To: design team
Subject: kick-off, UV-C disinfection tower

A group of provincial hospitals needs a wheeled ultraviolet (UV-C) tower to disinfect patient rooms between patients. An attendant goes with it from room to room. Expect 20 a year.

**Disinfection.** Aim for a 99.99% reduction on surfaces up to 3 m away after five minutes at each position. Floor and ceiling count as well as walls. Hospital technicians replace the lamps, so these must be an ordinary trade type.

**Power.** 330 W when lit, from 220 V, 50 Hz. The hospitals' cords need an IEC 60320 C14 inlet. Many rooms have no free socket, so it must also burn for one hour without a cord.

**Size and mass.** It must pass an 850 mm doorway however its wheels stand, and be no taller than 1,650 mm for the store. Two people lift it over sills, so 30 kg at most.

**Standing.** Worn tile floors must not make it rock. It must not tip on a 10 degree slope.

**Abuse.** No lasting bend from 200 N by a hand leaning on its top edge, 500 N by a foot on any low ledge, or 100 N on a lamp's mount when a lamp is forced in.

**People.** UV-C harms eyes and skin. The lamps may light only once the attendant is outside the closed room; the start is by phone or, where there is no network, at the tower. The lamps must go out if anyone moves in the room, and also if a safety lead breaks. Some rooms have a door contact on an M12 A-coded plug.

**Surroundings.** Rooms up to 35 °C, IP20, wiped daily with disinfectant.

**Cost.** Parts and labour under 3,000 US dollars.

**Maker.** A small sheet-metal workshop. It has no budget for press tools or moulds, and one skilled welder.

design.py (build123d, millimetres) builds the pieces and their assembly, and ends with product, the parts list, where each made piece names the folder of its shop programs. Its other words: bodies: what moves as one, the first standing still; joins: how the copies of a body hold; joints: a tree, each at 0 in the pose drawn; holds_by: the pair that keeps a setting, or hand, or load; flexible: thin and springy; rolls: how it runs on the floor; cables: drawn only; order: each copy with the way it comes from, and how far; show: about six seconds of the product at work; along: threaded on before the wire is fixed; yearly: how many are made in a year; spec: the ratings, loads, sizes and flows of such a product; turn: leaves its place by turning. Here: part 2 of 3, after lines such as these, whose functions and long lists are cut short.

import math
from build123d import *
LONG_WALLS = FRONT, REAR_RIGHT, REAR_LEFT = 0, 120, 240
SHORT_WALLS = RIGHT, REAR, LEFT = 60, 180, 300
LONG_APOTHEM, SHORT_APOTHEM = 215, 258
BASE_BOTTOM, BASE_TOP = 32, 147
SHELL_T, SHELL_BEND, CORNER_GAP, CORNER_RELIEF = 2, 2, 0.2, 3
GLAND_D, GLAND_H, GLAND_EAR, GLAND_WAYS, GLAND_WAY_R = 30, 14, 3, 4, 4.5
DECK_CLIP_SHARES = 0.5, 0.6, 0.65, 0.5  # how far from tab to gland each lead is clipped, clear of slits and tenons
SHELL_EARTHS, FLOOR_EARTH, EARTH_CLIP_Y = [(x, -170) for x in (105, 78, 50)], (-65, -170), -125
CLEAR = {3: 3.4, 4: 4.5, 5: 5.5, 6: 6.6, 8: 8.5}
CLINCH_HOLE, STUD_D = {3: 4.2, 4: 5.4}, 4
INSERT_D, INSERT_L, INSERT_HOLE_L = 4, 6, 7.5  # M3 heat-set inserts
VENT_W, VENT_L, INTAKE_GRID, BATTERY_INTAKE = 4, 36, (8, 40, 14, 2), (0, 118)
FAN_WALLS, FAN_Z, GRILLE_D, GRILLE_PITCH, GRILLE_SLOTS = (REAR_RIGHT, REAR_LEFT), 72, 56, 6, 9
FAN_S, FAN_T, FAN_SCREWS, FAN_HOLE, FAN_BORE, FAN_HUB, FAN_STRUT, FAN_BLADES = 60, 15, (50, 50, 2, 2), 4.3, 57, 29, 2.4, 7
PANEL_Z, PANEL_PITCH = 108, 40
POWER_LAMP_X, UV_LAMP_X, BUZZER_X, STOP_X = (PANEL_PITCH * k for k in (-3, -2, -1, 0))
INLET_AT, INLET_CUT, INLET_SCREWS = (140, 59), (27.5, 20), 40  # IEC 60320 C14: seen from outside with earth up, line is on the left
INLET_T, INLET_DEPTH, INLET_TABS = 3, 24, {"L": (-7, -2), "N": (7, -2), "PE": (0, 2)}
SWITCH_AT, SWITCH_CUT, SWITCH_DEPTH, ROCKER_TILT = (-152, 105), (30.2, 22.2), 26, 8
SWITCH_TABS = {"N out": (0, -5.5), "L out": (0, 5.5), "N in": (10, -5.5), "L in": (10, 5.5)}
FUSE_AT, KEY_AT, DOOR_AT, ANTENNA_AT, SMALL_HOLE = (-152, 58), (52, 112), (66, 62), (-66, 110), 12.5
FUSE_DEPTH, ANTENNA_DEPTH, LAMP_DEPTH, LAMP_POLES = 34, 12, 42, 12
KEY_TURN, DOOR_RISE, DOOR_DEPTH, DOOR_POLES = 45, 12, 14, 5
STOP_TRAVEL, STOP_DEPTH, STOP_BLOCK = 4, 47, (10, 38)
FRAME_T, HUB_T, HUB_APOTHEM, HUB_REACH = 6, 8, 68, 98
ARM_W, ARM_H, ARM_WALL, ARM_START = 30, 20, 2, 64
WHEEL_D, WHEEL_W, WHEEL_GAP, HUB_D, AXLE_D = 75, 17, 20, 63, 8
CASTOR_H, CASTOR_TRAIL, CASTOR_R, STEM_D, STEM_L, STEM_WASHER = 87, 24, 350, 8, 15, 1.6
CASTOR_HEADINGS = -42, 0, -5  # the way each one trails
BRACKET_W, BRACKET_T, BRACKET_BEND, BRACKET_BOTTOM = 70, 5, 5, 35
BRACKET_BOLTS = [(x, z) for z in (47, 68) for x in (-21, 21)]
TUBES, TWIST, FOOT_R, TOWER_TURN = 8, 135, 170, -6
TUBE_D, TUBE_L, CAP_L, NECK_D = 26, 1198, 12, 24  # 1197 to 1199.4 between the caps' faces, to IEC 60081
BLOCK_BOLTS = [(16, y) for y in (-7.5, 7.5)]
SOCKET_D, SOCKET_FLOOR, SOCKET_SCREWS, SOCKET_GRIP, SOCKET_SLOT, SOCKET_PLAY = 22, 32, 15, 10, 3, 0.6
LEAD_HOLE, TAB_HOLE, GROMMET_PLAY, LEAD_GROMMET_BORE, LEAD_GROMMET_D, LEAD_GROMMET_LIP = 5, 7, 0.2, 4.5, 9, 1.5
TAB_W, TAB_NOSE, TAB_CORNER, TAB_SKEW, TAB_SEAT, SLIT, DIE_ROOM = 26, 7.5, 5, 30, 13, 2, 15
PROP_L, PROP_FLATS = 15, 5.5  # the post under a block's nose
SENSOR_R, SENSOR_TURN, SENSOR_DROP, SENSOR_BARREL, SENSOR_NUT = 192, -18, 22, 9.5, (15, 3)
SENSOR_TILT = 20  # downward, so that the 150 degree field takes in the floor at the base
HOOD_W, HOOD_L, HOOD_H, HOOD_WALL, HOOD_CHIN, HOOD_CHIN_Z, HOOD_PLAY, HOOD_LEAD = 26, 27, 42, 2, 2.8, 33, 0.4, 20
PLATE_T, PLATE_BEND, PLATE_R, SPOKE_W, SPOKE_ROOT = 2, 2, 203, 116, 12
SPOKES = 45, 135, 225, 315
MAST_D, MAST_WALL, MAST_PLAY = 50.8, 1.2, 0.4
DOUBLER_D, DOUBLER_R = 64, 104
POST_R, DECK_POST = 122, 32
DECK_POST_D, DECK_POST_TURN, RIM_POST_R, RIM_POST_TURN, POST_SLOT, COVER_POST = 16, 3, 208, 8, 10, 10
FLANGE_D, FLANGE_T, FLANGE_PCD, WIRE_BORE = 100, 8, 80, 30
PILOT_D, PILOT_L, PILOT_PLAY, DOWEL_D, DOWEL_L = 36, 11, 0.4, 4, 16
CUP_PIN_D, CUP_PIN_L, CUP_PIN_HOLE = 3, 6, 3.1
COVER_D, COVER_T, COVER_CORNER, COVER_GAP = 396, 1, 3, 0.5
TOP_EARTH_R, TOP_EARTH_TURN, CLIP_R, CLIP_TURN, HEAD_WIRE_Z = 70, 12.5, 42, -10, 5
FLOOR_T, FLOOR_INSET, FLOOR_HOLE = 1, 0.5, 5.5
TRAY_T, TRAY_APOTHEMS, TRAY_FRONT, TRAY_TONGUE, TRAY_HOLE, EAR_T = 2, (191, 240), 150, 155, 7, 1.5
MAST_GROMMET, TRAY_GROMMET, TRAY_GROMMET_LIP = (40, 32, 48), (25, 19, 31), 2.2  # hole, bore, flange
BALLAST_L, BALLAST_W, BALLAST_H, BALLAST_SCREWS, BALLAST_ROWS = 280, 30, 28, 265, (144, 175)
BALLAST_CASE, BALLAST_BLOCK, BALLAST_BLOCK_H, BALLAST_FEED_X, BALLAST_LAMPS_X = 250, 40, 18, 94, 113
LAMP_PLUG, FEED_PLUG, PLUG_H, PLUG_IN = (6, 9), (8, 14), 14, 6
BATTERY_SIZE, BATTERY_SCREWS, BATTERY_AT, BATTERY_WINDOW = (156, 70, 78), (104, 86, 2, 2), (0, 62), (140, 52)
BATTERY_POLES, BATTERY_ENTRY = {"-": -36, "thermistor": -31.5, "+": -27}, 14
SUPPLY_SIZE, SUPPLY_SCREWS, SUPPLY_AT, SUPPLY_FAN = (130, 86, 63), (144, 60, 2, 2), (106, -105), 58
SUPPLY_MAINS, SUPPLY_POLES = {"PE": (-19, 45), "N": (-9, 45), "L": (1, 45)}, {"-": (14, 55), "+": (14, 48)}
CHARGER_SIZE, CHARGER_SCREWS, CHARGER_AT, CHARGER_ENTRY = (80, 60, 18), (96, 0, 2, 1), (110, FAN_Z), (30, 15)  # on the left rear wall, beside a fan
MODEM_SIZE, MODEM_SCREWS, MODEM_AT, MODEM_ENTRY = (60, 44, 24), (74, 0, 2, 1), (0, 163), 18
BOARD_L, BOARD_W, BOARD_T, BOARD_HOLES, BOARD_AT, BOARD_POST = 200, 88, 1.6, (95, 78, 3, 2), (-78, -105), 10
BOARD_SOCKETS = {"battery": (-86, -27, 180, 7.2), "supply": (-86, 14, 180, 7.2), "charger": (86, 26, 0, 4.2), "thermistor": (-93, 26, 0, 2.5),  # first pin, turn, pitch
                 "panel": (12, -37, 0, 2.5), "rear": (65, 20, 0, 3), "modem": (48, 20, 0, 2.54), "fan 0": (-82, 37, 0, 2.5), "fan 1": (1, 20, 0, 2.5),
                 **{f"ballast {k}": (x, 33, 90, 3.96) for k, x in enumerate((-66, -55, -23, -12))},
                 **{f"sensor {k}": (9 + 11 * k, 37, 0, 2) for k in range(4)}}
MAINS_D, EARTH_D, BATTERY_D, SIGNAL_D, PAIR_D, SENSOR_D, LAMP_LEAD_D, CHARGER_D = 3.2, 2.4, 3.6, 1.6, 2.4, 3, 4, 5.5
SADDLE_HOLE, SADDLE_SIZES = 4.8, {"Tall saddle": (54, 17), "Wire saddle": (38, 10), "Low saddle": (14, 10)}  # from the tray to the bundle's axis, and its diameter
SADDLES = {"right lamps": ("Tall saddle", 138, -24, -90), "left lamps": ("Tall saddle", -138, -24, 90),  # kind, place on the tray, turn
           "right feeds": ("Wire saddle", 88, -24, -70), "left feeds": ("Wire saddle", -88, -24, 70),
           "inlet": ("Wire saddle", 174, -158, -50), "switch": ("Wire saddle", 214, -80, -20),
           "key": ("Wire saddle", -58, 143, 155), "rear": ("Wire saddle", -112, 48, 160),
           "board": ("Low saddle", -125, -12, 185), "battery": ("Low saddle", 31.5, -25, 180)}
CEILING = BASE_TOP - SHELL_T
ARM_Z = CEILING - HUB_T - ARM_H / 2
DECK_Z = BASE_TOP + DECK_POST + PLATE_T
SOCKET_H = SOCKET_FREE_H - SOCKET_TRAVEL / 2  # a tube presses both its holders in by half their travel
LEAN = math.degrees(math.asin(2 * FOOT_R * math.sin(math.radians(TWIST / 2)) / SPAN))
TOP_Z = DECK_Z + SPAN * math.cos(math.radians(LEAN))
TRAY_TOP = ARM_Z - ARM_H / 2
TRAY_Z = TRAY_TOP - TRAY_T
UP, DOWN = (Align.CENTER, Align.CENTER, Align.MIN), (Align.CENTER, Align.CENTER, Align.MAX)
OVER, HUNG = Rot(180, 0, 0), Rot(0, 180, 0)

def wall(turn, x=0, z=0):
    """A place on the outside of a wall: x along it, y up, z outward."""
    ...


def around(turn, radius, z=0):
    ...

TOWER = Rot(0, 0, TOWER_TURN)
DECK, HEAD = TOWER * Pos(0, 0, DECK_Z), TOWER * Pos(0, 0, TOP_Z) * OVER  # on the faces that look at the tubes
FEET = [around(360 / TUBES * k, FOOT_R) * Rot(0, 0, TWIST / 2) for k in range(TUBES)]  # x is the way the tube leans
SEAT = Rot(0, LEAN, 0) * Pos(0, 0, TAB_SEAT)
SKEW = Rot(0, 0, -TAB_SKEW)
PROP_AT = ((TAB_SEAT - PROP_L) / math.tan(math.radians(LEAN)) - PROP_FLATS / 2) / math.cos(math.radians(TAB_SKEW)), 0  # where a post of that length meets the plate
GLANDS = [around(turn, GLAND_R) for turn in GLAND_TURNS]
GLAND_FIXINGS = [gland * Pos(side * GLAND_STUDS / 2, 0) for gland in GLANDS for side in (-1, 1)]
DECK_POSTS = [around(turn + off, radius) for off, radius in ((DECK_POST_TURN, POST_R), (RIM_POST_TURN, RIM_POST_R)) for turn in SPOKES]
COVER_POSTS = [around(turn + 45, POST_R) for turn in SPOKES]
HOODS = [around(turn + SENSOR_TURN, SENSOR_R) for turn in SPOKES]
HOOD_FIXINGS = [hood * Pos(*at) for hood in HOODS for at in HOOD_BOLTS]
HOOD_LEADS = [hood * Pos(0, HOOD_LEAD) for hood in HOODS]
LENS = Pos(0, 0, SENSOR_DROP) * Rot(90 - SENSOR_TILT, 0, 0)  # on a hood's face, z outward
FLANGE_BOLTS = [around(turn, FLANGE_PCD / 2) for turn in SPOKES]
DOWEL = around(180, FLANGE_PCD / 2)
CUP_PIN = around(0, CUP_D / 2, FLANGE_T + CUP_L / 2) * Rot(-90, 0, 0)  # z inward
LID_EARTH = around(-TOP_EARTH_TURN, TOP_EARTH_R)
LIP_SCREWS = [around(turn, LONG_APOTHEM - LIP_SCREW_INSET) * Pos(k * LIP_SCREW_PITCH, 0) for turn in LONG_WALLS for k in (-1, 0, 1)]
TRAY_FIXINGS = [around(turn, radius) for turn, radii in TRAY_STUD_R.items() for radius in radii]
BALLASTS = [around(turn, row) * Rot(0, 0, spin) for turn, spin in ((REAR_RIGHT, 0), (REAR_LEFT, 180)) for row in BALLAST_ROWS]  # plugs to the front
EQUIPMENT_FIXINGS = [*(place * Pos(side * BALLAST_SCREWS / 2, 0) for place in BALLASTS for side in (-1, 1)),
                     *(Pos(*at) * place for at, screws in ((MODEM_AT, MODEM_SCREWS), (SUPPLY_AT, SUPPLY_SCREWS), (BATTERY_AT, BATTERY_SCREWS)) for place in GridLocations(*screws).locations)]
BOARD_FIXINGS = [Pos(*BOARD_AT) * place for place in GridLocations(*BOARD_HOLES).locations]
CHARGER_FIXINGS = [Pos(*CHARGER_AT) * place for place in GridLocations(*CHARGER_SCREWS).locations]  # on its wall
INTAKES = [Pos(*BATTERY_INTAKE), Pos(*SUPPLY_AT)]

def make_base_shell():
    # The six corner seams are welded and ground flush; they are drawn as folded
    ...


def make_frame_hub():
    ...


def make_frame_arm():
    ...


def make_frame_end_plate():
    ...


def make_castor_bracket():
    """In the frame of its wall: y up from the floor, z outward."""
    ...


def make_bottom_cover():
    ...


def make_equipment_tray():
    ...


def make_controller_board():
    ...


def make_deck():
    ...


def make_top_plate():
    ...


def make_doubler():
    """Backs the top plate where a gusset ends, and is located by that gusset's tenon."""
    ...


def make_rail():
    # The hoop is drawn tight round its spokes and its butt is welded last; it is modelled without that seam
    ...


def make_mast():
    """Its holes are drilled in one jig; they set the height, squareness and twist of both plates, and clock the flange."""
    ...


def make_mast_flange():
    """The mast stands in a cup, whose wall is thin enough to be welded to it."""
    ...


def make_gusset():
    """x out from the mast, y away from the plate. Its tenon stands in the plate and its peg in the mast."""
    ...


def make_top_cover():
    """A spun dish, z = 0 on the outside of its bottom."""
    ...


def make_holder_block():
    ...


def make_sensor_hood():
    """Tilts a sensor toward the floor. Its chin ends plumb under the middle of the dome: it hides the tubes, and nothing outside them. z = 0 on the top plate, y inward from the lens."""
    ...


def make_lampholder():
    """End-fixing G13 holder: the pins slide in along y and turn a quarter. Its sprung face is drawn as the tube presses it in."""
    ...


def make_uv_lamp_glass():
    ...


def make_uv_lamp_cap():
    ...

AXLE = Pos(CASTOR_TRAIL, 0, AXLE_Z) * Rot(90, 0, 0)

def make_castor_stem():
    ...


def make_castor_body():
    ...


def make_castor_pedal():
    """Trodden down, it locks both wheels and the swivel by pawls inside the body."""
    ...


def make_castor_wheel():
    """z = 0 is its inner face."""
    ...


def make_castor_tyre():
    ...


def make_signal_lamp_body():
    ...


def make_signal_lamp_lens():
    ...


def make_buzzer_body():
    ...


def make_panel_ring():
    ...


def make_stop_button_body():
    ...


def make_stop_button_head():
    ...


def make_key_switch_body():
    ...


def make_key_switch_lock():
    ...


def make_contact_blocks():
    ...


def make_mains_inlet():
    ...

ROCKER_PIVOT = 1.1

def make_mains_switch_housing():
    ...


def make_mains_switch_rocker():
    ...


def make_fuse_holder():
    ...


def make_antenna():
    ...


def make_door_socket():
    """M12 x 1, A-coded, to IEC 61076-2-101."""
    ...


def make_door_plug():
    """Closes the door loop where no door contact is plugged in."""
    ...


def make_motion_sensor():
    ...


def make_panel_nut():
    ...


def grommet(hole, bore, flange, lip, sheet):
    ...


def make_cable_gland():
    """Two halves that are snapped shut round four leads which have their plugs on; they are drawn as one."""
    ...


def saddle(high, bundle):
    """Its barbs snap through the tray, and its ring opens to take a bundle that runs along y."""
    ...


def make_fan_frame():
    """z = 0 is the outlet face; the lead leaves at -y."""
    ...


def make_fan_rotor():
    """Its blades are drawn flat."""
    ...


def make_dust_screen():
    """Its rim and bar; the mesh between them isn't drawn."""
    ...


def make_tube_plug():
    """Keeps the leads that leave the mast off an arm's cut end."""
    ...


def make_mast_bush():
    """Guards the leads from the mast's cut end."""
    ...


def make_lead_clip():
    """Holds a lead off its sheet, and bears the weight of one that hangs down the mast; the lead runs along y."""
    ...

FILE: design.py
# ---------------------------------------------------------------- bought: equipment on the tray

BALLAST_FEED = Pos(BALLAST_FEED_X, 0, BALLAST_BLOCK_H - PLUG_IN)
BALLAST_LAMPS = [Pos(BALLAST_LAMPS_X, 0, BALLAST_BLOCK_H - PLUG_IN) * place for place in GridLocations(10, 12, 2, 2).locations]
ENTRY = 3  # how deep a wire is drawn into its terminal


def plug_section(size):
    """An oblong with one corner cut off, so that it goes in one way only."""
    with BuildSketch() as section:
        Rectangle(*size)
        chamfer(section.vertices().sort_by_distance(size)[0], 1.5)
    return section.sketch


def ballast_plug(size):
    section = plug_section(size)
    with BuildPart() as plug:
        extrude(section, amount=PLUG_H, dir=(0, 0, 1))
        with Locations((0, 0, PLUG_H)):
            Hole(LAMP_LEAD_D / 2 + 0.2, ENTRY)
    return plug.part


def make_ballast():
    sockets = [BALLAST_FEED * plug_section(FEED_PLUG), *(place * plug_section(LAMP_PLUG) for place in BALLAST_LAMPS)]
    with BuildPart() as ballast:
        with Locations((-BALLAST_BLOCK / 2, 0)):
            Box(BALLAST_CASE - BALLAST_BLOCK, BALLAST_W, BALLAST_H, align=UP)
        fillet(ballast.edges().filter_by(Axis.X).group_by(Axis.Z)[-1], 2)
        Box(BALLAST_CASE, BALLAST_W - 4, BALLAST_BLOCK_H, align=UP)
        Box(BALLAST_L, BALLAST_W, EAR_T, align=UP)
        with GridLocations(BALLAST_SCREWS, 0, 2, 1):
            Hole(CLEAR[4] / 2)
        for socket in sockets:
            extrude(socket, amount=PLUG_IN, dir=(0, 0, 1), mode=Mode.SUBTRACT)
    return ballast.part


BATTERY_ENTRIES = {pole: Pos(x, -BATTERY_SIZE[1] / 2, BATTERY_ENTRY) * Rot(90, 0, 0) for pole, x in BATTERY_POLES.items()}  # z out of the case
SUPPLY_ENTRIES = {pole: Pos(end * SUPPLY_SIZE[0] / 2, *at) * Rot(0, end * 90, 0) for end, poles in ((-1, SUPPLY_MAINS), (1, SUPPLY_POLES)) for pole, at in poles.items()}
CHARGER_ENTRIES = {"lead": Pos(*CHARGER_ENTRY, CHARGER_SIZE[2])}
MODEM_ENTRIES = {"serial": Pos(MODEM_SIZE[0] / 2, 14, MODEM_ENTRY) * Rot(0, 90, 0), "aerial": Pos(-15, MODEM_SIZE[1] / 2, MODEM_ENTRY) * Rot(-90, 0, 0)}


def cased(size, screws, entries, pocket=4):
    """A case with a lug for each screw and a pocket for each wire."""
    with BuildPart() as case:
        with BuildSketch():
            with GridLocations(*screws):
                RectangleRounded(20, 14, 3, rotation=90 * (screws[0] < size[0]))
                Circle(CLEAR[4] / 2, mode=Mode.SUBTRACT)
        extrude(amount=EAR_T)
        with BuildSketch():
            RectangleRounded(*size[:2], 3)
        extrude(amount=size[2])
        with Locations(*entries.values()):
            Cylinder(pocket / 2, ENTRY, align=DOWN, mode=Mode.SUBTRACT)
    return case.part


def make_battery():
    return cased(BATTERY_SIZE, BATTERY_SCREWS, BATTERY_ENTRIES)


def make_power_supply():
    """Its own fan draws from the intake under it, and blows out through the long sides."""
    case = cased(SUPPLY_SIZE, SUPPLY_SCREWS, SUPPLY_ENTRIES)
    with BuildPart() as supply:
        add(case)
        with BuildSketch(Plane.XY.offset(SUPPLY_SIZE[2])):
            Circle(SUPPLY_FAN / 2)
            Circle(SUPPLY_FAN / 4, mode=Mode.SUBTRACT)
            with PolarLocations(0, 2, angular_range=180):
                Rectangle(SUPPLY_FAN + 2, 3, mode=Mode.SUBTRACT)
        with BuildSketch(*(Plane(origin=(0, side * SUPPLY_SIZE[1] / 2, SUPPLY_SIZE[2] / 2), x_dir=(1, 0, 0), z_dir=(0, side, 0)) for side in (-1, 1))):
            with GridLocations(12, 0, 9, 1):
                Rectangle(VENT_W, VENT_L)
        extrude(amount=-ENTRY, mode=Mode.SUBTRACT)
    return supply.part


def make_charger():
    return cased(CHARGER_SIZE, CHARGER_SCREWS, CHARGER_ENTRIES, CHARGER_D + 0.5)


def make_modem():
    return cased(MODEM_SIZE, MODEM_SCREWS, MODEM_ENTRIES)


RING_T, RING_REACH, RING_WIRE_Z, STUD_FLANGE = 0.75, 17, 1.65, 1
EARTH_WASHER_T, SPRING_WASHER_T, EARTH_NUT_T, FLANGE_WASHER_T, POST_WASHER_T = 0.8, 0.9, 3.2, 1.6, 1


def make_ring_terminal():
    with BuildPart() as terminal:
        with BuildSketch():
            Circle(4)
            Rectangle(8, 2.8, align=(Align.MIN, Align.CENTER))
            Circle(2.15, mode=Mode.SUBTRACT)
        extrude(amount=RING_T)
        with BuildSketch(Plane.YZ.offset(7)):
            with Locations((0, RING_WIRE_Z)):
                Circle(2.15)
        extrude(amount=RING_REACH - 7)
    return terminal.part


def stud(length, flange=True):
    """A weld stud with its flange, or a self-clinching one."""
    with BuildPart() as pin:
        Cylinder(STUD_D / 2, length, align=UP)
        chamfer(pin.edges().sort_by(Axis.Z)[-1], 0.4)
        if flange:
            Cylinder(2.75, STUD_FLANGE, align=UP)
    return pin.part


# ---------------------------------------------------------------- bought: fasteners

HEADS = {("cap", 6): (10, 6, 5), ("button", 3): (5.7, 1.65, 2), ("button", 4): (7.6, 2.2, 2.5), ("button", 5): (9.5, 2.75, 3), ("button", 6): (10.5, 3.3, 4),
         ("pan", 3): (5.6, 2.4, 2), ("pan", 4.8): (9.1, 3.7, 3), ("pan", 5): (9.5, 3.7, 3), ("countersunk", 3): (6.72, 1.86, 2)}  # across, high, drive


def screw(kind, d, length):
    across, high, drive = HEADS[kind, d]
    with BuildPart() as bolt:
        if kind == "countersunk":
            Cone(d / 2, across / 2, high, align=DOWN)
        else:
            Cylinder(across / 2, high, align=UP)
            fillet(bolt.edges().sort_by(Axis.Z)[-1], {"cap": 0.1, "button": 0.85, "pan": 0.6}[kind] * high)
        Cylinder(d / 2, length, align=DOWN)
        chamfer(bolt.edges().sort_by(Axis.Z)[0], d / 10)
        with BuildSketch(Plane.XY.offset(0 if kind == "countersunk" else high)):
            if kind == "pan":
                Rectangle(1.5 * drive, drive / 3)
                Rectangle(drive / 3, 1.5 * drive)
            else:
                RegularPolygon(drive / 2, 6, major_radius=False)
        extrude(amount=-0.55 * high, mode=Mode.SUBTRACT)
    return bolt.part


def hexagon_nut(d, flats, high, collar=0):
    with BuildPart() as nut:
        with BuildSketch():
            RegularPolygon(flats / 2, 6, major_radius=False)
        extrude(amount=high)
        if collar:
            Cylinder(0.46 * flats, high + collar, align=UP)
        Hole(d / 2)
    return nut.part


def make_dome_nut():
    with BuildPart() as nut:
        Cylinder(6.2, 16, align=UP)
        fillet(nut.edges().sort_by(Axis.Z)[-1], 5.9)
        with BuildSketch():
            RegularPolygon(6.5, 6, major_radius=False)
        extrude(amount=6.5)
        Cylinder(STEM_D / 2, 10, align=UP, mode=Mode.SUBTRACT)
    return nut.part


def sleeve(bore, across, high):
    with BuildPart() as ring:
        Cylinder(across / 2, high, align=UP)
        Hole(bore / 2)
    return ring.part


def flange_nut(d, flats, high, flange, edge):
    body = hexagon_nut(d, flats, high)
    with BuildPart() as nut:
        add(body)
        Cylinder(flange / 2, edge, align=UP)
        with Locations((0, 0, edge)):
            Cone(flange / 2, flats / 2, 0.22 * (flange - flats), align=UP)
        Hole(d / 2)
    return nut.part


def clinch_nut(d, across, high):
    with BuildPart() as nut:
        Cylinder(across / 2, high, align=UP)
        Cylinder(CLINCH_HOLE[d] / 2, 0.9, align=DOWN)
        Hole(d / 2)
    return nut.part


def make_earth_washer():
    """Its teeth bite through aluminium's oxide; they are drawn pressed flat."""
    with BuildPart() as washer:
        with BuildSketch():
            Circle(4)
            Circle(2.15, mode=Mode.SUBTRACT)
            with PolarLocations(4, 11):
                Rectangle(2, 0.4, mode=Mode.SUBTRACT)
        extrude(amount=EARTH_WASHER_T)
    return washer.part


def make_spring_washer():
    with BuildPart() as washer:
        Cylinder(3.8, SPRING_WASHER_T, align=UP)
        Hole(2.3)
        with Locations(Location((3.8, 0, SPRING_WASHER_T / 2), (30, 0, 0))):
            Box(3.8, 0.3, 4 * SPRING_WASHER_T, mode=Mode.SUBTRACT)
    return washer.part


def standoff(d, flats, high, stem):
    with BuildPart() as post:
        with BuildSketch():
            RegularPolygon(flats / 2, 6, major_radius=False, rotation=30)
        extrude(amount=high)
        Cylinder(d / 2, stem, align=DOWN)
        chamfer(post.edges().sort_by(Axis.Z)[0], d / 10)
        with Locations((0, 0, high)):
            Hole(d / 2, 1.7 * d)
    return post.part


def make_block_insert():
    with BuildPart() as insert:
        Cylinder(INSERT_D / 2, INSERT_L, align=DOWN)
        Hole(1.5)
    return insert.part


def make_cup_pin():
    with BuildPart() as pin:
        Cylinder(CUP_PIN_D / 2, CUP_PIN_L, align=UP)
        chamfer(pin.edges().filter_by(GeomType.CIRCLE), 0.3)
    return pin.part


def make_spring_pin():
    with BuildPart() as pin:
        Cylinder(DOWEL_D / 2, DOWEL_L, align=DOWN)
        chamfer(pin.edges().filter_by(GeomType.CIRCLE), 0.4)
        Hole(DOWEL_D / 2 - 0.8)
        Box(0.5, DOWEL_D, 2 * DOWEL_L, align=(Align.CENTER, Align.MAX, Align.CENTER), mode=Mode.SUBTRACT)
    return pin.part


# ---------------------------------------------------------------- where the copies stand

LOWER_SEATS = [DECK * foot * SEAT for foot in FEET]
UPPER_SEATS = [HEAD * FEET[(TUBES // 2 - k - TWIST * TUBES // 360) % TUBES] * SEAT for k in range(TUBES)]  # tube by tube, as the lower ones
SEATS = LOWER_SEATS + UPPER_SEATS
SOCKETS = [seat * Pos(0, 0, SOCKET_FLOOR) for seat in SEATS]
PROPS = [seat * SKEW * Pos(*PROP_AT) * Rot(0, 0, TAB_SKEW) * OVER for seat in SEATS]
BLOCK_FIXINGS = [*(seat * SKEW * Pos(*at) for seat in SEATS for at in BLOCK_BOLTS), *(HEAD * place for place in HOOD_FIXINGS)]
SOCKET_FIXINGS = [socket * Pos(side * SOCKET_SCREWS / 2, 0, -SOCKET_GRIP) * OVER for socket in SOCKETS for side in (-1, 1)]
LAMPS = [socket * Pos(0, 0, SOCKET_H + TUBE_L / 2) for socket in SOCKETS[:TUBES]]
SENSORS = [HEAD * hood * LENS for hood in HOODS]
GUSSETS = [plate * around(turn, MAST_D / 2) * Rot(0, 0, -90) * Rot(90, 0, 0) * Pos(0, 0, -PLATE_T / 2) for plate in (DECK, HEAD) for turn in SPOKES]
DOUBLERS = [HEAD * around(turn, DOUBLER_R, -2 * PLATE_T) for turn in SPOKES]
FLANGE = TOWER * Pos(0, 0, BASE_TOP)
POST_FEET = [TOWER * Pos(0, 0, CEILING) * place * OVER for place in DECK_POSTS]
CASTORS = [Pos(around(turn, CASTOR_R, CASTOR_H).position) * Rot(0, 0, heading) for turn, heading in zip(SHORT_WALLS, CASTOR_HEADINGS)]
WHEEL_SIDES = [AXLE * side * Pos(0, 0, WHEEL_GAP / 2) for side in (Pos(), OVER)]
POWER_LAMP, UV_LAMP, BUZZER, STOP = (wall(FRONT, x, PANEL_Z) for x in (POWER_LAMP_X, UV_LAMP_X, BUZZER_X, STOP_X))
INLET, SWITCH, FUSE = wall(FRONT, *INLET_AT), wall(REAR_RIGHT, *SWITCH_AT) * Rot(0, 0, -90), wall(REAR_RIGHT, *FUSE_AT)
KEY, DOOR, ANTENNA = (wall(REAR, *at) for at in (KEY_AT, DOOR_AT, ANTENNA_AT))
INLET_FIXINGS = [INLET * Pos(side * INLET_SCREWS / 2, 0) for side in (-1, 1)]
BEHIND = Pos(0, 0, -SHELL_T)
FANS = [wall(turn, z=FAN_Z) * BEHIND * OVER * Rot(0, 0, spin) for turn, spin in zip(FAN_WALLS, (-90, 90))]  # leads to the front
CHARGER = wall(REAR_LEFT, *CHARGER_AT) * BEHIND * OVER
GLAND_SEATS = [Pos(0, 0, CEILING) * place * OVER for place in GLANDS]
GLAND_STUD_PLACES = [Pos(0, 0, BASE_TOP) * place * OVER for place in GLAND_FIXINGS]
CHARGER_STUD_PLACES = [wall(REAR_LEFT) * place * OVER for place in CHARGER_FIXINGS]
STUD_NUT_PLACES = [place * Pos(0, 0, SHELL_T + ear) for places, ear in ((GLAND_STUD_PLACES, GLAND_EAR), (CHARGER_STUD_PLACES, EAR_T)) for place in places]  # they take the tray's kind of nut
ROOF = TOWER * Pos(0, 0, TOP_Z + PLATE_T)
CLIPS = [ROOF * around(360 / TUBES * k + TWIST + CLIP_TURN, CLIP_R) for k in range(TUBES)]
# The lower leads run under the deck from their tabs to the glands: tubes 2 to 5 to the right one, the others to the left one.
LEAD_STARTS = [DECK * foot * Pos(-(PLATE_T + HEAD_WIRE_Z) * math.tan(math.radians(LEAN)), 0, -PLATE_T - HEAD_WIRE_Z) for foot in FEET]
LEAD_DROPS = [Pos(0, 0, DECK_Z - PLATE_T - HEAD_WIRE_Z) * GLANDS[side] * around(360 / GLAND_WAYS * (n - 1), GLAND_WAY_R) for side, n in (divmod((k - 1) % TUBES, GLAND_WAYS) for k in range(TUBES))]
DECK_CLIPS = [Location(Plane(start.position * (1 - share) + drop.position * share + (0, 0, HEAD_WIRE_Z), drop.position - start.position, (0, 0, -1))) * Rot(0, 0, -90)
              for start, drop, share in zip(LEAD_STARTS, LEAD_DROPS, 2 * DECK_CLIP_SHARES)]
EARTH_CLIP = Pos(SHELL_EARTHS[2][0], EARTH_CLIP_Y, CEILING) * OVER
COVER = HEAD * Pos(0, 0, -PLATE_T - COVER_POST - COVER_T)


def under_tray(place, drop=0):
    """A place on the tray's lower face, z downward."""
    return Pos(0, 0, TRAY_Z - drop) * place * HUNG


BATTERY, SUPPLY, MODEM = (under_tray(Pos(*at)) for at in (BATTERY_AT, SUPPLY_AT, MODEM_AT))
SADDLE_PLACES = {name: under_tray(Pos(x, y) * Rot(0, 0, turn)) for name, (_, x, y, turn) in SADDLES.items()}
BOARD = under_tray(Pos(*BOARD_AT), BOARD_POST - TRAY_T)
FEED_PLUGS = [under_tray(place) * BALLAST_FEED for place in BALLASTS]
LAMP_PLUGS = [under_tray(place) * socket for place in BALLASTS for socket in BALLAST_LAMPS]

# Earth points, each a ring lug or two under a spring washer and a nut. The inlet's wire has a stud of its own.
SHELL_STUDS = [Pos(*at, BASE_TOP) * OVER for at in SHELL_EARTHS]
TOP_STUD = ROOF * around(TOP_EARTH_TURN, TOP_EARTH_R) * Rot(0, 0, 90)
FLOOR_STUD, LID_STUD = Pos(*FLOOR_EARTH, BASE_BOTTOM - FLOOR_T) * Rot(0, 0, 90), COVER * LID_EARTH * Rot(0, 0, -90)
EARTH_WASHERS = [FLOOR_STUD * Pos(0, 0, FLOOR_T), LID_STUD * Pos(0, 0, COVER_T), *(place * Pos(0, 0, SHELL_T) for place in SHELL_STUDS)]  # between copper and aluminium
RINGS = {"inlet": EARTH_WASHERS[2] * Pos(0, 0, EARTH_WASHER_T),
         "supply": EARTH_WASHERS[3] * Pos(0, 0, EARTH_WASHER_T) * Rot(0, 0, 90),
         "shell to mast": EARTH_WASHERS[4] * Pos(0, 0, EARTH_WASHER_T) * Rot(0, 0, -90),
         "shell to floor": EARTH_WASHERS[4] * Pos(0, 0, EARTH_WASHER_T + RING_T) * Rot(0, 0, 90),
         "floor": EARTH_WASHERS[0] * Pos(0, 0, EARTH_WASHER_T),
         "mast": TOP_STUD * Pos(0, 0, STUD_FLANGE),
         "top plate": TOP_STUD * Pos(0, 0, STUD_FLANGE + RING_T) * Rot(0, 0, 180),
         "lid": EARTH_WASHERS[1] * Pos(0, 0, EARTH_WASHER_T)}
EARTH_LOCKS = {name: ring * Pos(0, 0, RING_T) for name, ring in RINGS.items() if not name.endswith("mast")}

if __name__ == "__main__":
    def each(piece, places):
        return [place * piece for place in places]

    def saddles(kind):
        return each(saddle(*SADDLE_SIZES[kind]), [SADDLE_PLACES[name] for name, (own, *_) in SADDLES.items() if own == kind])

    m4x6, m5x12, panel_ring, contact_blocks = screw("button", 4, 6), screw("button", 5, 12), make_panel_ring(), make_contact_blocks()
    assembly = Compound(children=[
        Pos() * make_base_shell(),  # Base shell-1
        Pos(0, 0, CEILING - HUB_T) * make_frame_hub(),  # Frame hub-1
        *each(make_frame_arm(), [around(turn, ARM_START, ARM_Z) * Rot(0, 0, -90) for turn in SHORT_WALLS]),  # Frame arm
        *each(make_tube_plug(), [around(turn, ARM_START, ARM_Z) * Rot(-90, 0, 0) for turn in SHORT_WALLS]),  # Tube plug
        *each(make_frame_end_plate(), [wall(turn) * Pos(0, 0, -SHELL_T - FRAME_T) for turn in SHORT_WALLS]),  # Frame end plate
        *each(make_castor_bracket(), [wall(turn) for turn in SHORT_WALLS]),  # Castor bracket
        *each(screw("button", 6, 14), [wall(turn, x, z) * Pos(0, 0, BRACKET_T) for turn in SHORT_WALLS for x, z in BRACKET_BOLTS]),  # Bracket screw
        *each(make_castor_stem(), CASTORS),  # Brake castor stem
        *each(make_castor_body(), CASTORS),  # Brake castor body
        *each(make_castor_pedal(), CASTORS),  # Brake castor pedal
        *each(make_castor_wheel(), [castor * side for castor in CASTORS for side in WHEEL_SIDES]),  # Brake castor wheel
        *each(make_castor_tyre(), [castor * side for castor in CASTORS for side in WHEEL_SIDES]),  # Brake castor tyre
        *each(sleeve(8.4, 16, STEM_WASHER), [castor * Pos(0, 0, BRACKET_T) for castor in CASTORS]),  # Castor washer
        *each(make_dome_nut(), [castor * Pos(0, 0, BRACKET_T + STEM_WASHER) for castor in CASTORS]),  # Dome nut
        *each(make_signal_lamp_body(), [POWER_LAMP, UV_LAMP]),  # Signal lamp body
        *each(make_signal_lamp_lens(), [POWER_LAMP, UV_LAMP]),  # Signal lamp lens
        *each(panel_ring, [POWER_LAMP * BEHIND, UV_LAMP * BEHIND]),  # Signal lamp nut
        BUZZER * make_buzzer_body(),  # Buzzer body-1
        BUZZER * BEHIND * panel_ring,  # Buzzer nut-1
        STOP * make_stop_button_body(),  # Stop button body-1
        STOP * make_stop_button_head(),  # Stop button head-1
        STOP * BEHIND * panel_ring,  # Stop button nut-1
        STOP * contact_blocks,  # Stop button contacts-1
        KEY * make_key_switch_body(),  # Key switch body-1
        KEY * make_key_switch_lock(),  # Key switch lock-1
        KEY * BEHIND * panel_ring,  # Key switch nut-1
        KEY * contact_blocks,  # Key switch contacts-1
        DOOR * make_door_socket(),  # Door socket-1
        DOOR * Pos(0, 0, DOOR_RISE) * make_door_plug(),  # Door plug-1
        INLET * make_mains_inlet(),  # Mains inlet-1
        *each(screw("countersunk", 3, 10), [place * Pos(0, 0, INLET_T) for place in INLET_FIXINGS]),  # Inlet screw
        *each(hexagon_nut(3, 5.5, 2.4, 1.6), [place * BEHIND * OVER for place in INLET_FIXINGS]),  # Inlet nut

        SWITCH * make_mains_switch_housing(),  # Mains switch housing-1
        SWITCH * Pos(0, 0, ROCKER_PIVOT) * Rot(0, ROCKER_TILT, 0) * make_mains_switch_rocker(),  # Mains switch rocker-1
        FUSE * make_fuse_holder(),  # Fuse holder-1
        ANTENNA * make_antenna(),  # Antenna-1
        *each(make_panel_nut(), [FUSE * BEHIND, ANTENNA * BEHIND, DOOR * BEHIND, *(place * Pos(0, 0, -HOOD_WALL) for place in SENSORS)]),  # Panel nut
        *each(make_cable_gland(), GLAND_SEATS),  # Cable gland
        CHARGER * make_charger(),  # Charger-1
        *each(make_fan_frame(), FANS),  # Fan frame
        *each(make_fan_rotor(), FANS),  # Fan rotor
        *each(screw("pan", 4.8, 9.5), [wall(turn, z=FAN_Z) * place for turn in FAN_WALLS for place in GridLocations(*FAN_SCREWS).locations]),  # Fan screw
        *each(stud(8), [under_tray(place, -TRAY_T) for place in TRAY_FIXINGS]),  # Weld stud
        TOP_STUD * stud(8),  # Top earth stud-1
        *each(stud(10, flange=False), [FLOOR_STUD, LID_STUD, *SHELL_STUDS, *GLAND_STUD_PLACES, *CHARGER_STUD_PLACES]),  # Clinch stud
        *each(make_earth_washer(), EARTH_WASHERS),  # Earth washer
        *each(make_ring_terminal(), RINGS.values()),  # Earth ring terminal
        *each(make_spring_washer(), EARTH_LOCKS.values()),  # Spring washer
        *each(hexagon_nut(4, 7, EARTH_NUT_T), [place * Pos(0, 0, SPRING_WASHER_T) for place in EARTH_LOCKS.values()]),  # Earth nut
        Pos(0, 0, BASE_BOTTOM - FLOOR_T) * make_bottom_cover(),  # Bottom cover-1
        *each(make_dust_screen(), [Pos(0, 0, BASE_BOTTOM) * place for place in INTAKES]),  # Dust screen
        *each(clinch_nut(4, 7.9, 2), [*(Pos(0, 0, BASE_BOTTOM + SHELL_T) * place for place in LIP_SCREWS), *(Pos(0, 0, TRAY_TOP) * place for place in EQUIPMENT_FIXINGS)]),  # Clinch nut
        *each(m4x6, [Pos(0, 0, BASE_BOTTOM - FLOOR_T) * place * OVER for place in LIP_SCREWS]),  # Bottom screw
        Pos(0, 0, TRAY_Z) * make_equipment_tray(),  # Equipment tray-1
        *each(flange_nut(4, 7, 4.6, 10, 0.8), [*(under_tray(place) for place in TRAY_FIXINGS), *STUD_NUT_PLACES]),  # Tray nut
        under_tray(Pos()) * grommet(*MAST_GROMMET, TRAY_GROMMET_LIP, TRAY_T),  # Mast grommet-1
        *each(grommet(*TRAY_GROMMET, TRAY_GROMMET_LIP, TRAY_T), [under_tray(place) for place in GLANDS]),  # Tray grommet
        *saddles("Tall saddle"),  # Tall saddle
        *saddles("Wire saddle"),  # Wire saddle
        *saddles("Low saddle"),  # Low saddle
        *each(make_ballast(), [under_tray(place) for place in BALLASTS]),  # Ballast
        *each(ballast_plug(FEED_PLUG), FEED_PLUGS),  # Ballast feed plug
        *each(ballast_plug(LAMP_PLUG), LAMP_PLUGS),  # Ballast lamp plug
        MODEM * make_modem(),  # Modem-1
        SUPPLY * make_power_supply(),  # Power supply-1
        BATTERY * make_battery(),  # Battery-1
        *each(m4x6, [under_tray(place, EAR_T) for place in EQUIPMENT_FIXINGS]),  # Equipment screw
        *each(sleeve(3, CLINCH_HOLE[3], BOARD_POST), [under_tray(place, -TRAY_T) for place in BOARD_FIXINGS]),  # Board standoff
        BOARD * make_controller_board(),  # Controller board-1
        *each(screw("pan", 3, 6), [under_tray(place, BOARD_POST - TRAY_T + BOARD_T) for place in BOARD_FIXINGS]),  # Board screw
        FLANGE * make_mast_flange(),  # Mast flange-1
        FLANGE * Pos(0, 0, FLANGE_T) * DOWEL * make_spring_pin(),  # Spring pin-1
        FLANGE * CUP_PIN * make_cup_pin(),  # Cup pin-1
        *each(sleeve(6.4, 12, FLANGE_WASHER_T), [TOWER * Pos(0, 0, CEILING - HUB_T) * place * OVER for place in FLANGE_BOLTS]),  # Flange washer
        *each(screw("cap", 6, 20), [TOWER * Pos(0, 0, CEILING - HUB_T - FLANGE_WASHER_T) * place * OVER for place in FLANGE_BOLTS]),  # Flange screw
        FLANGE * Pos(0, 0, FLANGE_T) * make_mast(),  # Mast-1
        ROOF * make_mast_bush(),  # Mast bush-1
        *each(make_lead_clip(), [*CLIPS, *DECK_CLIPS, EARTH_CLIP]),  # Lead clip
        DECK * make_deck(),  # Deck-1
        HEAD * make_top_plate(),  # Top plate-1
        *each(make_rail(), [plate * Pos(0, 0, -PLATE_T / 2) for plate in (DECK, HEAD)]),  # Rail
        *each(make_gusset(), GUSSETS),  # Gusset
        *each(make_doubler(), DOUBLERS),  # Doubler
        *each(sleeve(5, DECK_POST_D, DECK_POST), [FLANGE * place for place in DECK_POSTS]),  # Deck standoff
        *each(sleeve(5.3, 10, POST_WASHER_T), POST_FEET),  # Deck washer
        *each(m5x12, [*(DECK * place for place in DECK_POSTS), *(place * Pos(0, 0, POST_WASHER_T) for place in POST_FEET)]),  # Deck screw
        *each(grommet(TAB_HOLE, LEAD_GROMMET_BORE, LEAD_GROMMET_D, LEAD_GROMMET_LIP, PLATE_T), [*SEATS, *(HEAD * place for place in HOOD_LEADS)]),  # Lead grommet
        *each(make_holder_block(), [seat * SKEW for seat in SEATS]),  # Holder block
        *each(standoff(3, PROP_FLATS, PROP_L, INSERT_L), PROPS),  # Tab prop
        *each(make_lampholder(), SOCKETS),  # Lampholder
        *each(screw("countersunk", 3, 16), SOCKET_FIXINGS),  # Lampholder screw
        *each(make_sensor_hood(), [HEAD * place for place in HOODS]),  # Sensor hood
        *each(make_motion_sensor(), SENSORS),  # Motion sensor
        *each(make_block_insert(), [*(place * OVER for place in BLOCK_FIXINGS), *PROPS]),  # Block insert
        *each(screw("button", 3, 8), [place * Pos(0, 0, -PLATE_T) * OVER for place in BLOCK_FIXINGS]),  # Block screw
        *each(standoff(5, 8, COVER_POST, 8), [HEAD * place * Pos(0, 0, -PLATE_T) * OVER for place in COVER_POSTS]),  # Cover standoff
        *each(flange_nut(5, 8, 5, 11.8, 1), [HEAD * place for place in COVER_POSTS]),  # Standoff nut
        COVER * make_top_cover(),  # Top cover-1
        *each(screw("pan", 5, 8), [COVER * place * OVER for place in COVER_POSTS]),  # Cover screw
        *each(make_uv_lamp_glass(), LAMPS),  # UV lamp glass
        *each(make_uv_lamp_cap(), [lamp * end * Pos(0, 0, -TUBE_L / 2) for lamp in LAMPS for end in (Pos(), OVER)]),  # UV lamp cap
    ])


# ---------------------------------------------------------------- wiring

COLOURS = {"L": "brown", "N": "blue", "PE": "green", "+": "red", "-": "black"}
MAST_RINGS = {"sensor": 4.5, "lamp": 10.5, "earth": 12.5, "earth in the tube": 17}  # how far from the axis each kind hangs in the mast
LAMP_SLOTS = [(4.3 * across, 4.3 * down) for down in (-1, 0, 1) for across in (-1, 0, 1)]  # in a tall saddle
# Tube by tube: the slot, and how far above it the lead turns toward it and toward its plug
LOWER_WAYS = (7, -12, 0), (2, 0, 0), (0, 10, 0), (8, 0, 0), (5, 0, 0), (1, -10, 5), (0, 12, 10), (3, -12, 0)
UPPER_WAYS = (5, 0, -10), (3, 0, 0), (6, 0, 0), (4, 0, 0), (7, 0, -5), (2, 0, 0), (8, 0, -12), (4, 0, 10)


def point(place, x=0, y=0, z=0):
    return (place * Pos(x, y, z)).position


def way(place, x=0, y=0, z=1):
    return point(place, x, y, z) - place.position


def level(spot, z):
    return Vector(spot.X, spot.Y, z)


def lead(d, colour, *corners):
    """A cable through these corners, each rounded to 3.3 diameters."""
    corners = [Vector(corner) for corner in corners]
    runs = [(b - a).normalized() for a, b in zip(corners, corners[1:])]
    through = [(corners[0], runs[0])]
    for corner, before, after in zip(corners[1:], runs, runs[1:]):
        tangent = 3.3 * d * math.tan(math.radians(before.get_angle(after)) / 2)
        through += [(corner - before * tangent, before), (corner + after * tangent, after)]
    through.append((corners[-1], runs[-1]))
    return {"d": d, "finish": f"{colour} plastic", "through": [["frame", [round(v, 2) for v in at], [round(v, 4) for v in run]] for at, run in through]}


def to_panel(place, x, y, depth, out):
    return [point(place, x, y, -depth - out), point(place, x, y, -depth)]


def to_case(entry, out):
    return [point(entry, z=out), point(entry, z=-ENTRY)]


def to_board(name, z, pin=0, row=0):
    x, y, turn, pitch = BOARD_SOCKETS[name]
    pad = point(BOARD * Pos(x, y) * Rot(0, 0, turn), pin * pitch, -row * pitch, BOARD_T)
    return [level(pad, z), pad]


def to_plug(place, z):
    spot = point(place, z=PLUG_H - ENTRY)
    return [level(spot, z), spot]


def to_ring(name, out):
    return [point(RINGS[name], RING_REACH + reach, 0, RING_WIRE_Z) for reach in (out, 0)]


def dropped(end, z):
    """Out of an end that lies level, and down to height z."""
    return [*end[::-1], level(end[0], z)]


def held(name, across=0, down=0, reach=9):
    """Straight through a saddle, so far off its middle."""
    high = SADDLE_SIZES[SADDLES[name][0]][0]
    return [point(SADDLE_PLACES[name], across, along, high + down) for along in (-reach, reach)]


def mains_wiring():
    """Each core has a sleeve over its insulation, and all but the short link from fuse to switch run through a saddle."""
    inlet = {name: to_panel(INLET, *INLET_TABS[name], INLET_DEPTH, out)[::-1] for name, out in (("L", 32), ("N", 16))}
    switch = {name: to_panel(SWITCH, *at, SWITCH_DEPTH, out) for (name, at), out in zip(SWITCH_TABS.items(), (20, 34, 14, 14))}
    fuse_in, fuse_out = (to_panel(FUSE, 0, y, FUSE_DEPTH, out) for y, out in ((-3.5, 22), (3.5, 14)))
    wires = [
        ("L", *inlet["L"], *held("inlet", 0, 2.5), *held("switch", -1.8, 1.8), *fuse_in),
        ("L", *fuse_out[::-1], *switch["L in"]),
        ("N", *inlet["N"], *held("inlet", -2.6, -0.5), *held("switch", -1.8, -1.8), *switch["N in"]),
        *((pole, *switch[f"{pole} out"][::-1], *held("switch", *slot)[::-1], *to_case(SUPPLY * SUPPLY_ENTRIES[pole], out)) for pole, slot, out in (("L", (2, 1.8), 20), ("N", (1.6, -2), 24))),
    ]
    return [lead(MAINS_D, COLOURS[pole], *corners) for pole, *corners in wires]


def earth_wiring():
    inlet = to_panel(INLET, *INLET_TABS["PE"], INLET_DEPTH, LONG_APOTHEM + SHELL_EARTHS[0][1] - INLET_DEPTH)
    stud_end, floor_end = to_ring("inlet", 0)[0], to_ring("floor", 20)
    head, foot = (point(ROOF * around(TOP_EARTH_TURN, MAST_RINGS[ring], HEAD_WIRE_Z - 1)) for ring in ("earth in the tube", "earth"))
    wires = [
        (*dropped(inlet, stud_end.Z), stud_end),
        (*dropped(to_ring("supply", 10), 80), (125, -160, 80), *held("inlet", 2, -2), *to_case(SUPPLY * SUPPLY_ENTRIES["PE"], 14)),
        (*to_ring("mast", 12)[::-1], head, level(head, DECK_Z + 40), level(foot, DECK_Z), level(foot, ARM_Z), point(around(20, 85, ARM_Z)),
         *(point(EARTH_CLIP, 0, along, HEAD_WIRE_Z) for along in (-12, 8)), *to_ring("shell to mast", 6)),
        (*dropped(to_ring("shell to floor", 10), 41), (SHELL_EARTHS[2][0], -90, 41), (FLOOR_EARTH[0], -90, 41), *floor_end),
        (*to_ring("top plate", 6)[::-1], *(point(ROOF * around(TOP_EARTH_TURN + turn, 108, COVER_POST - 1.5)) for turn in (8, 49, 90, 131, 172)), *to_ring("lid", 6)),
    ]
    return [lead(EARTH_D, COLOURS["PE"], *corners) for corners in wires]


def battery_wiring():
    cables = []
    for pin, (pole, across, y) in enumerate((("-", 2, -116), ("+", -2, -107))):
        run, entry = held("battery", across, -1.3), point(SUPPLY * SUPPLY_ENTRIES[pole], z=-ENTRY)
        cables.append(lead(BATTERY_D, COLOURS[pole], *to_case(BATTERY * BATTERY_ENTRIES[pole], 10)[::-1], run[0], *dropped([Vector(run[1].X, y, run[1].Z)], entry.Z), *to_board("battery", entry.Z, pin)))
        cables.append(lead(BATTERY_D, COLOURS[pole], entry, *to_board("supply", entry.Z, pin)))
    cables.append(lead(PAIR_D, "grey", *to_case(BATTERY * BATTERY_ENTRIES["thermistor"], 6)[::-1], *held("battery", 0, 2.6), *to_board("thermistor", 85, 0.5)))
    charger = to_case(CHARGER * CHARGER_ENTRIES["lead"], 30)
    cables.append(lead(CHARGER_D, "black", *charger[::-1], *to_board("charger", charger[0].Z, 0.5, 0.5)))
    for k, (side, hand, fan) in enumerate(zip(("right", "left"), (1, -1), FANS)):  # two ballasts and a fan on each side
        name = f"{side} feeds"
        for n, (across, z, detour) in enumerate(((-2.2, 70, []), (2.2, 75, [(hand * 160, 5, 75)])), 2 * k):  # the inner ballast, then the outer one
            cables.append(lead(LAMP_LEAD_D, "grey", *to_board(f"ballast {(0, 1, 3, 2)[n]}", z, 0.5)[::-1], *held(name, hand * across, 1.3, 12), *detour, *to_plug(FEED_PLUGS[n], 75)))
        cables.append(lead(PAIR_D, "black", *to_board(f"fan {k}", 81, 0.5)[::-1], *held(name, 0, -2.6), (hand * 150, 10, 81), *(point(fan, 0, -FAN_S / 2 - out, FAN_STRUT) for out in (12, 0))))
    return cables


def lamp_wiring():
    """Tubes 2 to 5 hang on the right pair of ballasts, the others on the left pair. The short lower leads take the high side.
    Each lead comes with its plug on; its bare end goes through grommet and block into the lampholder's push-in terminals while the tower stands aside."""
    def to_ballast(start, plug, slot, first, last):
        run = held(("right lamps", "left lamps")[plug // TUBES], *LAMP_SLOTS[slot], 10)
        return [level(start, run[0].Z + first), *run, *to_plug(LAMP_PLUGS[plug], run[0].Z + last)]

    cables = []
    for k in range(TUBES):
        ballast, pair = divmod((k - 1) % TUBES, 2)
        lower, upper, drop = SOCKETS[k], SOCKETS[TUBES + k], LEAD_DROPS[k].position
        cables.append(lead(LAMP_LEAD_D, "white", point(lower, z=4), LEAD_STARTS[k].position, drop, *to_ballast(drop, 4 * ballast + pair, *LOWER_WAYS[k])))
        over = point(upper, z=-SOCKET_FLOOR - TAB_SEAT - (PLATE_T + HEAD_WIRE_Z) / math.cos(math.radians(LEAN)))
        bypass, mast = (point(CLIPS[k], 0, CLIP_R - radius, HEAD_WIRE_Z) for radius in (110, MAST_RINGS["lamp"]))
        laid = [level(mast.rotate(Axis.Z, -TWIST * n / 3), TOP_Z - 100 - 370 * n) for n in range(4)]  # the bundle is laid back by the tubes' twist
        cables.append(lead(LAMP_LEAD_D, "white", point(upper, z=4), over, bypass, mast, *laid, *to_ballast(laid[-1], 4 * ballast + 2 + pair, *UPPER_WAYS[k])))
    return cables


def control_wiring():
    def contact(place, block, end, z):
        """Out of the top (1) or the bottom (-1) of a contact block, and down to height z."""
        x, y, depth = block * STOP_BLOCK[0] / 2, end * (STOP_BLOCK[1] / 2 - 4), 8 - STOP_DEPTH
        run = [point(place, x, y + up, depth - back) for up, back in ((0, 0), (10, 0), (10, 12))[:3 if end > 0 else 1]]
        return [*run, level(run[-1], z)]

    def round_the_battery(slot):
        return [spot for name in ("key", "rear", "board") for spot in held(name, *slot)]

    ends = [(block, end) for block in (1, -1) for end in (1, -1)]
    poles = [(place, side) for place in (BUZZER, UV_LAMP, POWER_LAMP) for side in (1, -1)]
    panel = [*(("yellow", contact(STOP, *at, 84 - 2 * pin)) for pin, at in enumerate(ends)),
             *((COLOURS["+-"[pin % 2]], dropped(to_panel(place, side * LAMP_POLES / 2, 0, LAMP_DEPTH - 5, 8), 84 - 2 * pin)) for pin, (place, side) in enumerate(poles, len(ends)))]
    cables = [lead(SIGNAL_D, colour, *start, *to_board("panel", start[-1].Z, pin)) for pin, (colour, start) in enumerate(panel)]
    for k, (block, end) in enumerate([*ends[2:], *ends[:2], (0, -1), (0, 1)]):  # the key's two pairs, then the door's
        column, row = divmod(k, 2)
        z, slot = 79 - 2 * row, (1 - 2 * column, 2 * row - 1)
        start = contact(KEY, block, end, z) if block else dropped(to_panel(DOOR, -end * DOOR_POLES / 2, 0, DOOR_DEPTH, 12), z)
        cables.append(lead(SIGNAL_D, "orange", *start, *round_the_battery(slot), *to_board("rear", 82 - 2 * row, column, row)))
    cables.append(lead(SENSOR_D, "grey", *dropped(to_case(MODEM * MODEM_ENTRIES["serial"], 11), 77), *round_the_battery((3.4, 0)), *to_board("modem", 80, 1.5)))
    cables.append(lead(SENSOR_D, "black", *to_panel(ANTENNA, 0, 0, ANTENNA_DEPTH, 14)[::-1], *to_case(MODEM * MODEM_ENTRIES["aerial"], 16)))
    for k, (sensor, hole) in enumerate(zip(SENSORS, HOOD_LEADS)):
        up, mast = point(HEAD * hole, z=-PLATE_T - COVER_POST + 1.5), point(HEAD * hole, 0, SENSOR_R - HOOD_LEAD - MAST_RINGS["sensor"], -PLATE_T - HEAD_WIRE_Z)
        z = (83.5, 89.5, 86.5, 92.5)[k]
        gap = point(TOWER * around(TOP_EARTH_TURN + (315, 225)[k % 2], 30, z))  # between two lamp leads
        cables.append(lead(SENSOR_D, "grey", point(sensor, z=-SENSOR_BARREL), point(sensor, z=-HOOD_LEAD / math.cos(math.radians(SENSOR_TILT))), up, point(HEAD * hole, 0, 45, -PLATE_T - HEAD_WIRE_Z), mast,
                           level(mast, z), gap, *to_board(f"sensor {k}", z, 1)))
    return cables


# ---------------------------------------------------------------- product

def copies(name, last, first=1):
    return [f"{name}-{k}" for k in range(first, last + 1)]


def pair(name, k):
    """The two copies that belong to the k-th of something, counted from 0."""
    return copies(name, 2 * k + 2, 2 * k + 1)


def made(name, material, finish, **more):
    return {name: {"folder": name.lower().replace(" ", "_"), "material": material, "finish": finish, **more}}


def unit(bought, parts):
    """The pieces of one bought unit: name -> material, finish, grams, threads."""
    return {name: {"bought": bought, "material": material, "finish": finish, "grams": grams, **({"threads": threads} if threads else {})} for name, (material, finish, grams, *threads) in parts.items()}


def thread(male, d, pitch, z0, z1, x=0, y=0):
    return {"male": male, "d": d, "pitch": pitch, "from": [x, y, z0], "to": [x, y, z1]}


def put(names, direction=None, travel=40):
    step = {"put": [names] if isinstance(names, str) else names}
    return step if direction is None else {**step, "from": [round(v, 5) for v in direction], "travel": travel}


def group(name, *steps):
    return {"group": name, "steps": list(steps)}


def hinge(name, on, moves, place, axis=(0, 0, 1), **more):
    return {"name": name, "type": "hinge", "on": on, "moves": moves, "at": place.position, "axis": way(place, *axis), **more}


ABOVE, BELOW = (0, 0, 1), (0, 0, -1)
STAINLESS, POLISHED, ALUMINIUM, COATED = "stainless steel 304", "polished stainless steel", "aluminium 5052-H32", "light grey paint"
RING_THREAD, SMALL_THREAD = thread(False, 22, 1.5, 0, -5), thread(True, 12, 1, 0, -9)
SIDES = "right", "rear", "left"
WHEELS = {f"{side} wheel {k + 1}": (side, pair("Brake castor wheel", n)[k], pair("Brake castor tyre", n)[k], CASTORS[n] * WHEEL_SIDES[k], CASTORS[n]) for n, side in enumerate(SIDES) for k in range(2)}
TUBE_PARTS = [[f"UV lamp glass-{k + 1}", *pair("UV lamp cap", k)] for k in range(TUBES)]
PLATES = "Deck-1", "Top plate-1"
HOLDERS, POSTS = 2 * TUBES, len(DECK_POSTS)
PRINTS = copies("Holder block", HOLDERS) + copies("Sensor hood", len(HOODS))
PROP_INSERTS = copies("Block insert", len(BLOCK_FIXINGS) + HOLDERS, len(BLOCK_FIXINGS) + 1)
LIP_NUTS, TRAY_NUTS = copies("Clinch nut", len(LIP_SCREWS)), copies("Clinch nut", len(LIP_SCREWS) + len(EQUIPMENT_FIXINGS), len(LIP_SCREWS) + 1)
BOARD_STANDOFFS = copies("Board standoff", len(BOARD_FIXINGS))
TOP_STUDS, WALL_STUDS = copies("Clinch stud", 9, 3), copies("Clinch stud", 11, 10)
GLAND_NUTS, CHARGER_NUTS = copies("Tray nut", 10, 7), copies("Tray nut", 12, 11)
TOP_CLIPS, LOW_CLIPS, CEILING_CLIP = copies("Lead clip", TUBES), copies("Lead clip", 2 * TUBES, TUBES + 1), f"Lead clip-{2 * TUBES + 1}"
TRAY_GUARDS = ["Mast grommet-1", *copies("Tray grommet", len(GLANDS)), *(name for kind in SADDLE_SIZES for name in copies(kind, sum(own == kind for own, *_ in SADDLES.values())))]
SCREENS = copies("Dust screen", len(INTAKES))


def sideways(names, place, lift):
    """Brought in between deck and top plate from outside, then along the place's z."""
    return {"put": names, "path": [way(place) * lift, level(place.position, 0).normalized() * 160]}


def print_steps(k, place, *inside):
    """A holder block or a sensor hood gets its inserts and what it carries, and is screwed on from behind the plate."""
    back, name = -way(place), PRINTS[k].lower()
    return [put(f"Lead grommet-{k + 1}", back, 60), group(name, put(PRINTS[k]), put(pair("Block insert", k), back), *inside),
            sideways([f"@{name}"], place, 30), put(pair("Block screw", k), back)]


def holder_steps(k):
    axis = way(SEATS[k])
    return print_steps(k, SEATS[k], put(PROP_INSERTS[k], -axis), put(f"Lampholder-{k + 1}", axis), put(pair("Lampholder screw", k), -axis), put(f"Tab prop-{k + 1}", -axis))


def sensor_steps(k):
    return print_steps(HOLDERS + k, HEAD * HOODS[k], put(f"Panel nut-{k + 4}", way(SENSORS[k], 0, -1, 0)), put(f"Motion sensor-{k + 1}", way(SENSORS[k])))


def earth_steps(direction, *names):
    """Ring lugs on a stud, then the spring washer and nut over the last one."""
    lock = list(EARTH_LOCKS).index(names[-1]) + 1
    parts = [*(f"Earth ring terminal-{list(RINGS).index(name) + 1}" for name in names), f"Spring washer-{lock}", f"Earth nut-{lock}"]
    return [put(part, direction, 15) for part in parts]


def leg_steps(k, turn):
    """A leg is clamped to its wall when it is tacked to the hub, so the lap there takes up the folding's tolerance."""
    return [group(f"leg {k + 1}", put(f"Frame arm-{k + 1}"), put(f"Frame end plate-{k + 1}", way(wall(turn))), put(pair("Weld stud", k), BELOW)), put(f"@leg {k + 1}", BELOW)]


def castor_steps(k, turn):
    parts = [*(f"Brake castor {part}-{k + 1}" for part in ("stem", "body", "pedal")), *pair("Brake castor wheel", k), *pair("Brake castor tyre", k)]
    return [put(f"Castor bracket-{k + 1}", way(wall(turn))), put(copies("Bracket screw", 4 * k + 4, 4 * k + 1), way(wall(turn)), 20),
            put(parts, BELOW, 30), put(f"Castor washer-{k + 1}", ABOVE, 20), put(f"Dome nut-{k + 1}", ABOVE, 20)]


def panel_steps(place, outside, *inside):
    return [put(outside, way(place), 60), *({"put": [name], "path": [way(place) * -45, (0, 0, -120)]} for name in inside)]


def fan_steps(k, turn):
    return [{"put": [f"Fan frame-{k + 1}", f"Fan rotor-{k + 1}"], "path": [way(wall(turn)) * -30, (0, 0, -90)]}, put(copies("Fan screw", 4 * k + 4, 4 * k + 1), way(wall(turn)), 20)]


def castors_trailing(heading):
    return {f"{side} swivel": heading - drawn for side, drawn in zip(SIDES, CASTOR_HEADINGS)}


def brakes(angle):
    return {f"{side} brake": angle for side in SIDES}


product = {
    "name": "UV-C disinfection tower",
    "yearly": 20,
    "pieces": {
        **made("Base shell", ALUMINIUM, COATED),
        **made("Frame hub", "mild steel S235", COATED),
        **made("Frame arm", "mild steel S235", COATED),
        **made("Frame end plate", "mild steel S235", COATED),
        **made("Castor bracket", "mild steel S235", COATED),
        **made("Bottom cover", ALUMINIUM, "aluminium"),
        **made("Equipment tray", ALUMINIUM, "aluminium"),
        **made("Controller board", "FR4", "green plastic"),
        **made("Mast flange", STAINLESS, "stainless steel"),
        **made("Mast", STAINLESS, POLISHED),
        **made("Deck", STAINLESS, POLISHED),
        **made("Top plate", STAINLESS, POLISHED),
        **made("Rail", STAINLESS, POLISHED),
        **made("Gusset", STAINLESS, POLISHED),
        **made("Doubler", STAINLESS, POLISHED),
        **made("Top cover", ALUMINIUM, "aluminium"),
        **made("Holder block", "ASA", "black plastic"),
        **made("Sensor hood", "ASA", "black plastic"),
        **unit("germicidal UV-C lamp, T8 fluorescent tube 36 W, G13, 26 x 1200", {"UV lamp glass": ("glass", "#eafaff plastic", 134), "UV lamp cap": ("aluminium", "aluminium", 8)}),

        **unit("lampholder G13, end fixing, sprung 3 mm, 500 V 2 A", {"Lampholder": ("PBT-GF30 V0", "white plastic", 10, *(thread(False, 3, 0.5, 0, 8, side * SOCKET_SCREWS / 2) for side in (-1, 1)))}),
        **unit("twin-wheel castor 75, medical, M8 x 15, total-lock brake, 75 kg", {
            "Brake castor stem": ("zinc steel", "zinc steel", 38, thread(True, STEM_D, 1.25, 0, STEM_L)), "Brake castor body": ("PA6", "light grey plastic", 85), "Brake castor pedal": ("PA6", "dark grey plastic", 8),
            "Brake castor wheel": ("PA6", "light grey plastic", 40), "Brake castor tyre": ("TPU", "dark grey rubber", 28)}),
        **unit("pilot light AD16, 22 mm, red LED, 24 V DC 20 mA", {"Signal lamp body": ("PA6", "black plastic", 14, thread(True, 22, 1.5, 0, -27)), "Signal lamp lens": ("PC", "red plastic", 3.6), "Signal lamp nut": ("PA6", "black plastic", 2, RING_THREAD)}),
        **unit("panel buzzer 22 mm, 12 V DC 20 mA, 80 dB, screw terminals", {"Buzzer body": ("PA6", "black plastic", 19, thread(True, 22, 1.5, 0, -27)), "Buzzer nut": ("PA6", "black plastic", 2, RING_THREAD)}),
        **unit("emergency stop button 22 mm, low 38 mm head, twist release, 2 NC, 3 A", {"Stop button body": ("PA6", "black plastic", 12, thread(True, 22, 1.5, 0, -13)), "Stop button head": ("PA6", "dark red plastic", 12), "Stop button nut": ("PA6", "grey plastic", 2, RING_THREAD), "Stop button contacts": ("PA6", "grey plastic", 28)}),
        **unit("panel key switch 22 mm, off - on - start, spring return from start, 2 NO, 3 A", {"Key switch body": ("PA6", "black plastic", 12, thread(True, 22, 1.5, -2, -13)), "Key switch lock": ("zinc alloy", "chrome", 24), "Key switch nut": ("PA6", "grey plastic", 2, RING_THREAD), "Key switch contacts": ("PA6", "grey plastic", 28)}),
        **unit("panel socket M12 x 1, A-coded, 2 poles used, 60 V 4 A", {"Door socket": ("brass, nickel plated", "nickel", 14, SMALL_THREAD, thread(False, 12, 1, DOOR_RISE, DOOR_RISE - 8))}),
        **unit("bridging plug M12 x 1, A-coded, 60 V 4 A", {"Door plug": ("PA6", "black plastic", 6, thread(True, 12, 1, 0, -7))}),
        **unit("IEC appliance inlet C14, 10 A, screwed, 4.8 mm tabs", {"Mains inlet": ("PA6", "black plastic", 12)}),
